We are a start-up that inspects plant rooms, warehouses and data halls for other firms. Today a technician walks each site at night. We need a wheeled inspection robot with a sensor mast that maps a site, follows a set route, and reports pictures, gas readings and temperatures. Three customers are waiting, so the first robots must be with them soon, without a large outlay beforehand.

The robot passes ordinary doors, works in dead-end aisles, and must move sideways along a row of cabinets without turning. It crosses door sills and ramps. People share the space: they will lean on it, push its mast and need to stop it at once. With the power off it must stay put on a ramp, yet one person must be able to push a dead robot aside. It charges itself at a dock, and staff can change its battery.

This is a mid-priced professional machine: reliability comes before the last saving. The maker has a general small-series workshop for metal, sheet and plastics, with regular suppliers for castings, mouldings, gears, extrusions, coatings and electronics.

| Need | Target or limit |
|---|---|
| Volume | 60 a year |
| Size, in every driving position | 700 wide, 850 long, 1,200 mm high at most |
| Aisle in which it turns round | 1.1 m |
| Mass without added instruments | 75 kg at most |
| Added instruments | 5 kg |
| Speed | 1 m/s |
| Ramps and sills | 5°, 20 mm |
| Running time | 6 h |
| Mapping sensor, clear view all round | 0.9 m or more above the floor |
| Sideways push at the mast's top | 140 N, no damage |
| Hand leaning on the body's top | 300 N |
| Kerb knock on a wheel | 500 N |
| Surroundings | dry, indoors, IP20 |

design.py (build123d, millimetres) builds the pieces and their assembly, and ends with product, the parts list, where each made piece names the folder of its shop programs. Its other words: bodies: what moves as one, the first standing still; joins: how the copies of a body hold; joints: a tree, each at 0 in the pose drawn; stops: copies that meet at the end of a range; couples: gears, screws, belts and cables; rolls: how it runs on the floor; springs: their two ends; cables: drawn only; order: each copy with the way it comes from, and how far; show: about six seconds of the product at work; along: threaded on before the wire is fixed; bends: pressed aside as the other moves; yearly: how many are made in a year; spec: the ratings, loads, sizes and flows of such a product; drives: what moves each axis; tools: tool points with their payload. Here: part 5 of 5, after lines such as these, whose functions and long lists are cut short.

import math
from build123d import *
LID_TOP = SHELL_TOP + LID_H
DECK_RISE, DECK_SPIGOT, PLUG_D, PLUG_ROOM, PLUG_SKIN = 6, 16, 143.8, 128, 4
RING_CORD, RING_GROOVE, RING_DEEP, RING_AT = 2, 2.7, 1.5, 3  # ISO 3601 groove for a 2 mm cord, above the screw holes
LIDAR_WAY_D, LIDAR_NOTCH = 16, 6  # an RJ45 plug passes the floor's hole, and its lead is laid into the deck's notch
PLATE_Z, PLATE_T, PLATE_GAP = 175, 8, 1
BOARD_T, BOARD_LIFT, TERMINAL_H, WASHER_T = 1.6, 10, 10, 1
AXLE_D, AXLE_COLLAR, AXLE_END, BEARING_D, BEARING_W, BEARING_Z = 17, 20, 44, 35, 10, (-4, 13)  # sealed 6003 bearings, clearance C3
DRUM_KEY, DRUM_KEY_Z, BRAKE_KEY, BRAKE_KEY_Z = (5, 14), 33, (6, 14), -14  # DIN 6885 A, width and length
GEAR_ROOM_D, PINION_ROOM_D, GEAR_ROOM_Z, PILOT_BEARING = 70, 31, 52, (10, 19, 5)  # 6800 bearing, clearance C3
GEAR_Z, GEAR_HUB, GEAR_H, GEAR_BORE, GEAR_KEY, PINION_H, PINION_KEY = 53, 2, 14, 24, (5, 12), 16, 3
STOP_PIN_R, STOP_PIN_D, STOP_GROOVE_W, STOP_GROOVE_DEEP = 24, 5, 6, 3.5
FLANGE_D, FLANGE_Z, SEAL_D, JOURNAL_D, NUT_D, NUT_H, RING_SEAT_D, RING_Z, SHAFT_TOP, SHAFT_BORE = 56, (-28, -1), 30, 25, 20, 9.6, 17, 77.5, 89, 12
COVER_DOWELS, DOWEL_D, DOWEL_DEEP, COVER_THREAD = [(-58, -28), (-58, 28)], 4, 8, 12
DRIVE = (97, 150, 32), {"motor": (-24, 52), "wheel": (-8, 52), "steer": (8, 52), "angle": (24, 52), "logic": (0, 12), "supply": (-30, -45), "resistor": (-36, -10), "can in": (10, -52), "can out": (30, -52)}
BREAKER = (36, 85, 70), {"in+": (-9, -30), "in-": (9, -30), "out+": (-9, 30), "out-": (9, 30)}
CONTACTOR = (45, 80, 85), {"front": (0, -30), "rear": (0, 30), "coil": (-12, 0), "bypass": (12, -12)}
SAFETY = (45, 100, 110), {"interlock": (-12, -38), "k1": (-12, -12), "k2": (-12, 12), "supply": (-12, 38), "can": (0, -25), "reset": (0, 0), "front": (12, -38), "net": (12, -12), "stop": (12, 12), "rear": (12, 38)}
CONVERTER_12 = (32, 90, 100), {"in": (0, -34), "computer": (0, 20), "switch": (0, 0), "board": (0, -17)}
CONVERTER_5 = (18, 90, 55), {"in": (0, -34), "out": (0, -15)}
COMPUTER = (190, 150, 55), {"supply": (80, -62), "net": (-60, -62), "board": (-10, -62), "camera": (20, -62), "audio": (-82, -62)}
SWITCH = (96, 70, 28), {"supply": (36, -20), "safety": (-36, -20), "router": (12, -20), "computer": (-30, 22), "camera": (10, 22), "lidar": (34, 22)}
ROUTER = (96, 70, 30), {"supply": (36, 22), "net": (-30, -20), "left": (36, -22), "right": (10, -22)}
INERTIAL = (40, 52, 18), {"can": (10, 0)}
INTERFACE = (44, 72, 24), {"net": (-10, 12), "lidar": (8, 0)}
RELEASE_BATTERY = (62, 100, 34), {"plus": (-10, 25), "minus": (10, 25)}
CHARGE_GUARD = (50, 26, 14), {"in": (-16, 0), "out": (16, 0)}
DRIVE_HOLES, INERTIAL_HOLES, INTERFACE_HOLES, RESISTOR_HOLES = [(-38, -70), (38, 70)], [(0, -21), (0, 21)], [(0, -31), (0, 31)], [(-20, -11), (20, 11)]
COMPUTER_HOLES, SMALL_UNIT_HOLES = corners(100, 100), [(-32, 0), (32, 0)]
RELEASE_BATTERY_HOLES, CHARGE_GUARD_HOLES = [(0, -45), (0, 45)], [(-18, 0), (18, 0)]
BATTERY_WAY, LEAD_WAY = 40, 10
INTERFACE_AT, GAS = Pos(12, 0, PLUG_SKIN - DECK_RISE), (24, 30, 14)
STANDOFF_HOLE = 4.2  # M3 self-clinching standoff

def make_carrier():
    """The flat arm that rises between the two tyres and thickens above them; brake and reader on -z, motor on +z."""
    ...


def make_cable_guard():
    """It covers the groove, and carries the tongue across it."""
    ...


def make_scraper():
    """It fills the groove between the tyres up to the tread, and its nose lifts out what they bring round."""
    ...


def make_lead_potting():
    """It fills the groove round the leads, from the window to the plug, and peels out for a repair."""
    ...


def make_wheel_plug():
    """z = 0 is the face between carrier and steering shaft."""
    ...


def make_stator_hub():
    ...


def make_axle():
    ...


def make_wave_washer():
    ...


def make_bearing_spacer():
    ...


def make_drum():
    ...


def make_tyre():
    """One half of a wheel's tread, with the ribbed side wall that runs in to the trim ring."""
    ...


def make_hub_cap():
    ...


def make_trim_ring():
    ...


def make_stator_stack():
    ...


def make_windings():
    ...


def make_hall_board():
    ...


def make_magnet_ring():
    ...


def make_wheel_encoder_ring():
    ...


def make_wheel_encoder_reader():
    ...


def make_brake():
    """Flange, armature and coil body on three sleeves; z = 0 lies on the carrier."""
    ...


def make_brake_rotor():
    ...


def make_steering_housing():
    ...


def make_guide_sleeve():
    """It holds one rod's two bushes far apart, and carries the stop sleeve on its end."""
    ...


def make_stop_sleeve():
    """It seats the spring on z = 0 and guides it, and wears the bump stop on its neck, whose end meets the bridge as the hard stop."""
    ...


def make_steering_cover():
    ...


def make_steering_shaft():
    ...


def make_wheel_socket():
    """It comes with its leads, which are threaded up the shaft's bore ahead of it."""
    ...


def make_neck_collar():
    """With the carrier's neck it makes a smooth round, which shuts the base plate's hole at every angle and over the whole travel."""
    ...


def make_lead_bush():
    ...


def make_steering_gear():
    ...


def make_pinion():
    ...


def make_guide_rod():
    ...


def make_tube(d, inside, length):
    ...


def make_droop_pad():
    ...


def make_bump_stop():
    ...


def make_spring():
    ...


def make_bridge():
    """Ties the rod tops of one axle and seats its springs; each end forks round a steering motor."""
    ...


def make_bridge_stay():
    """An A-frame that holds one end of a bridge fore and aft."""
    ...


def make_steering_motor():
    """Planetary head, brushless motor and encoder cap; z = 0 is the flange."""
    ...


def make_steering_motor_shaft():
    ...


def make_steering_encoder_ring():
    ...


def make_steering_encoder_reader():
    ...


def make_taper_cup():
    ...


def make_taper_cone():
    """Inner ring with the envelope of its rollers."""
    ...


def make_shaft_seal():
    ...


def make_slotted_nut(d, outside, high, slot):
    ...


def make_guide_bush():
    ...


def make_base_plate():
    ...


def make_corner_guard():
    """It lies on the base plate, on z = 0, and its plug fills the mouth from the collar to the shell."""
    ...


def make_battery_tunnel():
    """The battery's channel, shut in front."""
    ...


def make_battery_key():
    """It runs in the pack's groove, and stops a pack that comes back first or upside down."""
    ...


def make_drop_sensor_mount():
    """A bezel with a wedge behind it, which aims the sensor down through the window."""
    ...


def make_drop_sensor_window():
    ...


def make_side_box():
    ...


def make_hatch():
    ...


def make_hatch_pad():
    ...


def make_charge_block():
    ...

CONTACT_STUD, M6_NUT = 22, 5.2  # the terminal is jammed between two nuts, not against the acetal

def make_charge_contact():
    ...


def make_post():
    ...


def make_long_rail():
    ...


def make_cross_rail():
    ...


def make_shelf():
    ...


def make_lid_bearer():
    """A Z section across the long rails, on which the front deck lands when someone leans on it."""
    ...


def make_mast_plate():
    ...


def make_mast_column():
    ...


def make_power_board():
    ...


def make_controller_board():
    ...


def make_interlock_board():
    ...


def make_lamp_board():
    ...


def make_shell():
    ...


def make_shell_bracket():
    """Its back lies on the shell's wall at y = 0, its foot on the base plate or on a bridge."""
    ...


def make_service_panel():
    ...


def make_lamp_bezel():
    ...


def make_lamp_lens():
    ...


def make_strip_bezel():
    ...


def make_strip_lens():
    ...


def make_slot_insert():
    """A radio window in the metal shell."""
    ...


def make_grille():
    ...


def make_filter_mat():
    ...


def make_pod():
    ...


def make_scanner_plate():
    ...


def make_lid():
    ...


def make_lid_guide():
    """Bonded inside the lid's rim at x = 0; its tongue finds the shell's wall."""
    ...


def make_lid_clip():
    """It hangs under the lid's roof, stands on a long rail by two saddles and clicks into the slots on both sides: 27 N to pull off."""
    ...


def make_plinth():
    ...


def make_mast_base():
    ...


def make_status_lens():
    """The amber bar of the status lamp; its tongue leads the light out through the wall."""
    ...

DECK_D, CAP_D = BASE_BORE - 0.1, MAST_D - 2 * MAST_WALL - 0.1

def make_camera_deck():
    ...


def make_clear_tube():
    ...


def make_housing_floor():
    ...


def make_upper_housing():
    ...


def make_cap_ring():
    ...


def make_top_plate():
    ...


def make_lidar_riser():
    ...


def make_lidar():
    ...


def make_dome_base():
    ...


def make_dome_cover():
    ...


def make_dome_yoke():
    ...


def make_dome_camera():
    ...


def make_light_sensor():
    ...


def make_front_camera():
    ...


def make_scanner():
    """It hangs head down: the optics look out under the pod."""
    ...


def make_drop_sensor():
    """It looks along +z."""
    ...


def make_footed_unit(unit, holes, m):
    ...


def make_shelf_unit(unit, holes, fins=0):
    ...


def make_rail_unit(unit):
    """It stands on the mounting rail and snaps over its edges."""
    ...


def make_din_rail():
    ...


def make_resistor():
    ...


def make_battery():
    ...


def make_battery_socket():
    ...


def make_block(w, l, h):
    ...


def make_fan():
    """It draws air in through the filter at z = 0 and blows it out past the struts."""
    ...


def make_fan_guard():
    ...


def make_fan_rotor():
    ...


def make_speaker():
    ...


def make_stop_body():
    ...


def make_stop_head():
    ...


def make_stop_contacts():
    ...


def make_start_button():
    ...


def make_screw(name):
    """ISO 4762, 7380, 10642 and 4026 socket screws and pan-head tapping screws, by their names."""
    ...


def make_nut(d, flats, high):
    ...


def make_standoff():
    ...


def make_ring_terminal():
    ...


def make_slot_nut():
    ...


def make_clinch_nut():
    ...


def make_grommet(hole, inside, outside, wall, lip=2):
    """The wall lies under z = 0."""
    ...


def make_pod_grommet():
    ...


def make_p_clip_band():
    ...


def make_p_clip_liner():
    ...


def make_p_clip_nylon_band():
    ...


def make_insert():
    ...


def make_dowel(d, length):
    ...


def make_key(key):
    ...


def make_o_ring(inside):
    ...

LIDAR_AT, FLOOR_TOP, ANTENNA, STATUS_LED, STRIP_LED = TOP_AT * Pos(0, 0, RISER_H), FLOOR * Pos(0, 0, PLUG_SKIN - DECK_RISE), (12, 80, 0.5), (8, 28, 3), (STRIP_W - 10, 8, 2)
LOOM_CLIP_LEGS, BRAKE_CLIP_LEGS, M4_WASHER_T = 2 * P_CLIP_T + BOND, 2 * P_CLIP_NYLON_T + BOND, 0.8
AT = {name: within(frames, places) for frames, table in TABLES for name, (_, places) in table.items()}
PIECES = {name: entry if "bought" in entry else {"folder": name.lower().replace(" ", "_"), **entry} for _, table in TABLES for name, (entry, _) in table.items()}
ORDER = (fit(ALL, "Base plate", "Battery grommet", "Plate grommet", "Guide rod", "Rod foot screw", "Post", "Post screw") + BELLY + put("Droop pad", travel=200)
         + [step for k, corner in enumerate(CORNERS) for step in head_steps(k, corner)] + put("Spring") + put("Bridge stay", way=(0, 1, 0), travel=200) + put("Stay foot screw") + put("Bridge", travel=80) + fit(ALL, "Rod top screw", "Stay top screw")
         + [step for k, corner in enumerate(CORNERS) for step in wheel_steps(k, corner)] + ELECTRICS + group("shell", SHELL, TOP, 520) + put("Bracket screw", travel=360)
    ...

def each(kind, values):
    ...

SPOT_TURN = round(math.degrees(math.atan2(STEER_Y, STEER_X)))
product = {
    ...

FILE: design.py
    # The screws of the corner modules get threadlocker, the camera deck's screws thread sealant, and the gear rooms and the wheels' labyrinths grease. The deck's O-ring is drawn stretched on its groove.
    # Service: the battery slides out behind the hatch; the rear panel opens fuses and breaker, and from there the lid is pushed out of its clips, to lift off over the mast; the filter is vacuumed through its grille.
    # With shell and corner guard off, four screws free a wheel with its plug, and one more its socket, whose leads draw out below; one screw frees each drum with its tyre, and uncovers motor or brake; the dome camera comes out of the deck from below.
    "order": ORDER,
    "show": [{"move": {"roll": 500, "pan": 60}, "seconds": 1.5}, {"light": True, "seconds": 0.3},
             {"move": {**each("steering", [90] * 4), "pan": -120, "tilt": -25}, "seconds": 1.2},
             {"move": {**each("steering", [-SPOT_TURN, SPOT_TURN] * 2), "pan": 0, "tilt": 20}, "seconds": 1},
             {"move": {**each("steering", [0] * 4), "tilt": 0}, "seconds": 0.8}, {"move": {"roll": 0}, "seconds": 1.2}],

    # Loads: the brief's push at the mast's top, a blow on the stop button, a hand leaning on the lid, a kerb under a tyre from ahead and from the side, and the steering drive's peak against its stop.
    "spec": {"size": [609, 739, 991], "grams": 73000, "volts": 25.6, "watts": 152, "run_hours": 6, "ip": 20,
             "loads": [{"on": "Lidar-1", "newtons": 140, "way": [1, 0, 0]}, {"on": "Stop button head-1", "newtons": 250, "way": [-1, 0, 0]},
                       {"on": "Lid-1", "newtons": 300, "way": [0, 0, -1], "at": [0, -165, LID_TOP]}, {"on": "Tyre-1", "newtons": 500, "way": [0, 0.65, 0.76]},
                       {"on": "Tyre-1", "newtons": 500, "way": [-0.65, 0, 0.76]}, {"joint": "front left steering", "newton_metres": 20}]},
}

if __name__ == "__main__":
    def placed(name, piece):
        return [place * piece for place in AT[name]]

    def screws(name):
        return placed(name, make_screw(PIECES[name]["bought"]))

    assembly = Compound(children=[
        *placed("Base plate", make_base_plate()),  # Base plate
        *placed("Battery grommet", make_grommet(BATTERY_WAY, 32, 48, PLATE_T)),  # Battery grommet
        *placed("Plate grommet", make_grommet(LEAD_WAY, 6.5, 12, PLATE_T, 1.5)),  # Plate grommet
        *placed("Guide rod", make_guide_rod()),  # Guide rod
        *screws("Rod foot screw"),  # Rod foot screw
        *placed("Droop pad", make_droop_pad()),  # Droop pad
        *placed("Spring", make_spring()),  # Spring
        *placed("Bridge", make_bridge()),  # Bridge
        *placed("Bridge stay", make_bridge_stay()),  # Bridge stay
        *screws("Stay foot screw"),  # Stay foot screw
        *screws("Stay top screw"),  # Stay top screw
        *screws("Rod top screw"),  # Rod top screw
        *placed("Corner guard", make_corner_guard()),  # Corner guard
        *screws("Corner guard screw"),  # Corner guard screw
        *placed("Battery tunnel", make_battery_tunnel()),  # Battery tunnel
        *placed("Side box", make_side_box()),  # Side box
        *screws("Belly screw"),  # Belly screw
        *placed("Hatch", make_hatch()),  # Hatch
        *placed("Hatch pad", make_hatch_pad()),  # Hatch pad
        *screws("Hatch screw"),  # Hatch screw
        *placed("Battery", make_battery()),  # Battery
        *placed("Battery socket", make_battery_socket()),  # Battery socket
        *screws("Socket screw"),  # Socket screw
        *placed("Battery key", make_battery_key()),  # Battery key
        *screws("Battery key screw"),  # Battery key screw
        *placed("Charge block", make_charge_block()),  # Charge block
        *placed("Charge contact", make_charge_contact()),  # Charge contact
        *placed("Contact nut", make_nut(6, 10, M6_NUT)),  # Contact nut
        *placed("Ring terminal", make_ring_terminal()),  # Ring terminal
        *placed("Terminal nut", make_nut(6, 10, 3)),  # Terminal nut
        *screws("Charge block screw"),  # Charge block screw
        *placed("Charge guard", make_shelf_unit(CHARGE_GUARD, CHARGE_GUARD_HOLES)),  # Charge guard
        *screws("Charge guard screw"),  # Charge guard screw
        *placed("Drop sensor mount", make_drop_sensor_mount()),  # Drop sensor mount
        *placed("Drop sensor window", make_drop_sensor_window()),  # Drop sensor window
        *placed("Drop sensor", make_drop_sensor()),  # Drop sensor
        *screws("Drop sensor screw"),  # Drop sensor screw
        *placed("Braking resistor", make_resistor()),  # Braking resistor
        *screws("Resistor screw"),  # Resistor screw
        *placed("Post", make_post()),  # Post
        *screws("Post screw"),  # Post screw
        *placed("Loom clip nut", make_slot_nut()),  # Loom clip nut
        *placed("Loom clip", make_p_clip_band()),  # Loom clip
        *placed("Loom clip liner", make_p_clip_liner()),  # Loom clip liner
        *placed("Loom clip washer", make_tube(10, 5.3, WASHER_T)),  # Loom clip washer
        *screws("Loom clip screw"),  # Loom clip screw
        *placed("Brake lead clip", make_p_clip_nylon_band()),  # Brake lead clip
        *placed("Brake clip washer", make_tube(9, 4.3, M4_WASHER_T)),  # Brake clip washer
        *screws("Brake clip screw"),  # Brake clip screw
        *placed("Cross rail", make_cross_rail()),  # Cross rail
        *screws("Cross rail screw"),  # Cross rail screw
        *placed("Long rail", make_long_rail()),  # Long rail
        *screws("Long rail screw"),  # Long rail screw
        *placed("Shelf nut", make_slot_nut()),  # Shelf nut
        *placed("Mast plate nut", make_slot_nut()),  # Mast plate nut
        *placed("Shelf", make_shelf()),  # Shelf
        *placed("Shelf washer", make_tube(10, 5.3, WASHER_T)),  # Shelf washer
        *screws("Shelf screw"),  # Shelf screw
        *placed("Mast plate", make_mast_plate()),  # Mast plate
        *placed("Mast plate washer", make_tube(10, 5.3, WASHER_T)),  # Mast plate washer
        *screws("Mast plate screw"),  # Mast plate screw
        *placed("Mast column", make_mast_column()),  # Mast column
        *screws("Column screw"),  # Column screw
        *placed("Bearer nut", make_slot_nut()),  # Bearer nut
        *placed("Lid bearer", make_lid_bearer()),  # Lid bearer
        *placed("Bearer washer", make_tube(10, 5.3, WASHER_T)),  # Bearer washer
        *screws("Bearer screw"),  # Bearer screw
        *placed("Servo drive", make_footed_unit(DRIVE, DRIVE_HOLES, 4)),  # Servo drive
        *screws("Drive screw"),  # Drive screw
        *placed("Mounting rail", make_din_rail()),  # Mounting rail
        *screws("Mounting rail screw"),  # Mounting rail screw
        *placed("Main breaker", make_rail_unit(BREAKER)),  # Main breaker
        *placed("Contactor", make_rail_unit(CONTACTOR)),  # Contactor
        *placed("Precharge resistor", make_resistor()),  # Precharge resistor
        *screws("Precharge screw"),  # Precharge screw
        *placed("Safety controller", make_rail_unit(SAFETY)),  # Safety controller
        *placed("Converter 12 V", make_rail_unit(CONVERTER_12)),  # Converter 12 V
        *placed("Converter 5 V", make_rail_unit(CONVERTER_5)),  # Converter 5 V
        *placed("Power board", make_power_board()),  # Power board
        *placed("Power board standoff", make_standoff()),  # Power board standoff
        *screws("Power board screw"),  # Power board screw
        *placed("Interlock board", make_interlock_board()),  # Interlock board
        *placed("Interlock board standoff", make_standoff()),  # Interlock board standoff
        *screws("Interlock board screw"),  # Interlock board screw
        *placed("Release battery", make_footed_unit(RELEASE_BATTERY, RELEASE_BATTERY_HOLES, 4)),  # Release battery
        *screws("Release battery screw"),  # Release battery screw
        *placed("Inertial unit", make_footed_unit(INERTIAL, INERTIAL_HOLES, 3)),  # Inertial unit
        *screws("Inertial unit screw"),  # Inertial unit screw
        *placed("Controller board", make_controller_board()),  # Controller board
        *placed("Controller standoff", make_tube(STANDOFF_HOLE, 3, BOARD_LIFT)),  # Controller standoff
        *screws("Controller screw"),  # Controller screw
        *placed("Computer", make_shelf_unit(COMPUTER, COMPUTER_HOLES, 15)),  # Computer
        *placed("Network switch", make_shelf_unit(SWITCH, SMALL_UNIT_HOLES)),  # Network switch
        *placed("Router", make_shelf_unit(ROUTER, SMALL_UNIT_HOLES)),  # Router
        *screws("Shelf unit screw"),  # Shelf unit screw
        *placed("Shell", make_shell()),  # Shell
        *placed("Shell bracket", make_shell_bracket()),  # Shell bracket
        *screws("Bracket screw"),  # Bracket screw
        *placed("Service panel", make_service_panel()),  # Service panel
        *placed("Panel nut", make_clinch_nut()),  # Panel nut
        *screws("Panel screw"),  # Panel screw
        *placed("Lamp bezel", make_lamp_bezel()),  # Lamp bezel
        *placed("Lamp lens", make_lamp_lens()),  # Lamp lens
        *placed("Lamp board", make_lamp_board()),  # Lamp board
        *screws("Lamp screw"),  # Lamp screw
        *placed("Strip bezel", make_strip_bezel()),  # Strip bezel
        *placed("Strip lens", make_strip_lens()),  # Strip lens
        *placed("Light strip", make_block(*STRIP_LED)),  # Light strip
        *placed("Slot insert", make_slot_insert()),  # Slot insert
        *placed("Antenna", make_block(*ANTENNA)),  # Antenna
        *placed("Grille", make_grille()),  # Grille
        *placed("Filter mat", make_filter_mat()),  # Filter mat
        *placed("Fan", make_fan()),  # Fan
        *placed("Fan rotor", make_fan_rotor()),  # Fan rotor
        *placed("Fan guard", make_fan_guard()),  # Fan guard
        *screws("Fan screw"),  # Fan screw
        *placed("Speaker", make_speaker()),  # Speaker
        *screws("Speaker screw"),  # Speaker screw
        *placed("Stop button body", make_stop_body()),  # Stop button body
        *placed("Stop button head", make_stop_head()),  # Stop button head
        *placed("Stop button nut", make_slotted_nut(22, 28, 3.5, 2.5)),  # Stop button nut
        *placed("Stop contacts", make_stop_contacts()),  # Stop contacts
        *placed("Start button", make_start_button()),  # Start button
        *placed("Start button nut", make_slotted_nut(19, 24, 3, 2)),  # Start button nut
        *placed("Release button", make_start_button()),  # Release button
        *placed("Release button nut", make_slotted_nut(19, 24, 3, 2)),  # Release button nut
        *placed("Pod grommet", make_pod_grommet()),  # Pod grommet
        *placed("Pod", make_pod()),  # Pod
        *placed("Pod insert", make_insert()),  # Pod insert
        *screws("Pod screw"),  # Pod screw
        *placed("Scanner plate", make_scanner_plate()),  # Scanner plate
        *placed("Scanner", make_scanner()),  # Scanner
        *screws("Scanner screw"),  # Scanner screw
        *screws("Scanner plate screw"),  # Scanner plate screw
        *placed("Lid", make_lid()),  # Lid
        *placed("Lid guide", make_lid_guide()),  # Lid guide
        *placed("Plinth", make_plinth()),  # Plinth
        *placed("Plinth insert", make_insert()),  # Plinth insert
        *placed("Lid clip", make_lid_clip()),  # Lid clip
        *screws("Lid screw"),  # Lid screw
        *placed("Front camera", make_front_camera()),  # Front camera
        *placed("Mast base", make_mast_base()),  # Mast base
        *screws("Mast screw"),  # Mast screw
        *placed("Status lens", make_status_lens()),  # Status lens
        *placed("Status lamp", make_block(*STATUS_LED)),  # Status lamp
        *placed("Camera deck", make_camera_deck()),  # Camera deck
        *placed("Deck O-ring", make_o_ring(DECK_D - 2 * RING_DEEP)),  # Deck O-ring
        *screws("Deck screw"),  # Deck screw
        *placed("Dome base", make_dome_base()),  # Dome base
        *placed("Dome cover", make_dome_cover()),  # Dome cover
        *placed("Dome yoke", make_dome_yoke()),  # Dome yoke
        *placed("Dome camera", make_dome_camera()),  # Dome camera
        *screws("Dome screw"),  # Dome screw
        *placed("Light sensor", make_light_sensor()),  # Light sensor
        *placed("Grommet", make_grommet(LIDAR_WAY_D, 5.5, 19, PLUG_SKIN, 1.5)),  # Grommet
        *placed("Clear tube", make_clear_tube()),  # Clear tube
        *placed("Housing floor", make_housing_floor()),  # Housing floor
        *placed("Lidar interface", make_footed_unit(INTERFACE, INTERFACE_HOLES, 3)),  # Lidar interface
        *screws("Interface screw"),  # Interface screw
        *placed("Gas sensor", make_block(*GAS)),  # Gas sensor
        *placed("Upper housing", make_upper_housing()),  # Upper housing
        *screws("Upper housing screw"),  # Upper housing screw
        *placed("Cap ring", make_cap_ring()),  # Cap ring
        *screws("Cap ring screw"),  # Cap ring screw
        *placed("Top plate", make_top_plate()),  # Top plate
        *screws("Top plate screw"),  # Top plate screw
        *placed("Lidar riser", make_lidar_riser()),  # Lidar riser
        *placed("Lidar", make_lidar()),  # Lidar
        *screws("Lidar screw"),  # Lidar screw
        *placed("Steering housing", make_steering_housing()),  # Steering housing
        *placed("Guide sleeve", make_guide_sleeve()),  # Guide sleeve
        *placed("Stop sleeve", make_stop_sleeve()),  # Stop sleeve
        *placed("Bump stop", make_bump_stop()),  # Bump stop
        *placed("Steering cover", make_steering_cover()),  # Steering cover
        *placed("Taper bearing cup", make_taper_cup()),  # Taper bearing cup
        *placed("Shaft seal", make_shaft_seal()),  # Shaft seal
        *placed("Guide bush", make_guide_bush()),  # Guide bush
        *placed("Pinion bearing outer ring", make_tube(PILOT_BEARING[1], 12.9, PILOT_BEARING[2])),  # Pinion bearing outer ring
        *placed("Cover dowel", make_dowel(DOWEL_D, 12)),  # Cover dowel
        *screws("Cover screw"),  # Cover screw
        *placed("Steering motor", make_steering_motor()),  # Steering motor
        *screws("Motor screw"),  # Motor screw
        *placed("Steering encoder reader", make_steering_encoder_reader()),  # Steering encoder reader
        *screws("Steering reader screw"),  # Steering reader screw
        *placed("Steering motor shaft", make_steering_motor_shaft()),  # Steering motor shaft
        *placed("Pinion", make_pinion()),  # Pinion
        *placed("Pinion bearing inner ring", make_tube(12.9, PILOT_BEARING[0], PILOT_BEARING[2])),  # Pinion bearing inner ring
        *placed("Steering shaft", make_steering_shaft()),  # Steering shaft
        *placed("Taper bearing cone", make_taper_cone()),  # Taper bearing cone
        *placed("Gear key", make_key(GEAR_KEY)),  # Gear key
        *placed("Steering gear", make_steering_gear()),  # Steering gear
        *placed("Stop pin", make_dowel(STOP_PIN_D, 16)),  # Stop pin
        *placed("Lock nut", make_slotted_nut(NUT_D, 32, NUT_H, 4)),  # Lock nut
        *placed("Steering encoder ring", make_steering_encoder_ring()),  # Steering encoder ring
        *screws("Encoder ring screw"),  # Encoder ring screw
        *placed("Lead bush", make_lead_bush()),  # Lead bush
        *placed("Neck collar", make_neck_collar()),  # Neck collar
        *placed("Wheel socket", make_wheel_socket()),  # Wheel socket
        *screws("Wheel socket screw"),  # Wheel socket screw
        *placed("Carrier", make_carrier()),  # Carrier
        *screws("Neck screw"),  # Neck screw
        *placed("Wheel plug", make_wheel_plug()),  # Wheel plug
        *placed("Lead potting", make_lead_potting()),  # Lead potting
        *placed("Cable guard", make_cable_guard()),  # Cable guard
        *placed("Scraper", make_scraper()),  # Scraper
        *screws("Scraper screw"),  # Scraper screw
        *placed("Stator hub", make_stator_hub()),  # Stator hub
        *screws("Hub screw"),  # Hub screw
        *placed("Stator stack", make_stator_stack()),  # Stator stack
        *placed("Stator windings", make_windings()),  # Stator windings
        *placed("Hall board", make_hall_board()),  # Hall board
        *placed("Wheel bearing outer ring", make_tube(BEARING_D, 22.8, BEARING_W)),  # Wheel bearing outer ring
        *placed("Wave washer", make_wave_washer()),  # Wave washer
        *placed("Brake", make_brake()),  # Brake
        *screws("Brake screw"),  # Brake screw
        *placed("Wheel encoder reader", make_wheel_encoder_reader()),  # Wheel encoder reader
        *screws("Wheel reader screw"),  # Wheel reader screw
        *placed("Axle", make_axle()),  # Axle
        *placed("Wheel bearing inner ring", make_tube(22.8, AXLE_D, BEARING_W)),  # Wheel bearing inner ring
        *placed("Bearing spacer", make_bearing_spacer()),  # Bearing spacer
        *placed("Shim", make_tube(24, AXLE_D + 0.05, 1)),  # Shim
        *placed("Drum key", make_key(DRUM_KEY)),  # Drum key
        *placed("Brake key", make_key(BRAKE_KEY)),  # Brake key
        *placed("Brake rotor", make_brake_rotor()),  # Brake rotor
        *placed("Drum", make_drum()),  # Drum
        *placed("Magnet ring", make_magnet_ring()),  # Magnet ring
        *placed("Wheel encoder ring", make_wheel_encoder_ring()),  # Wheel encoder ring
        *placed("Tyre", make_tyre()),  # Tyre
        *placed("Hub cap", make_hub_cap()),  # Hub cap
        *placed("Trim ring", make_trim_ring()),  # Trim ring
        *screws("Cap screw"),  # Cap screw
    ])
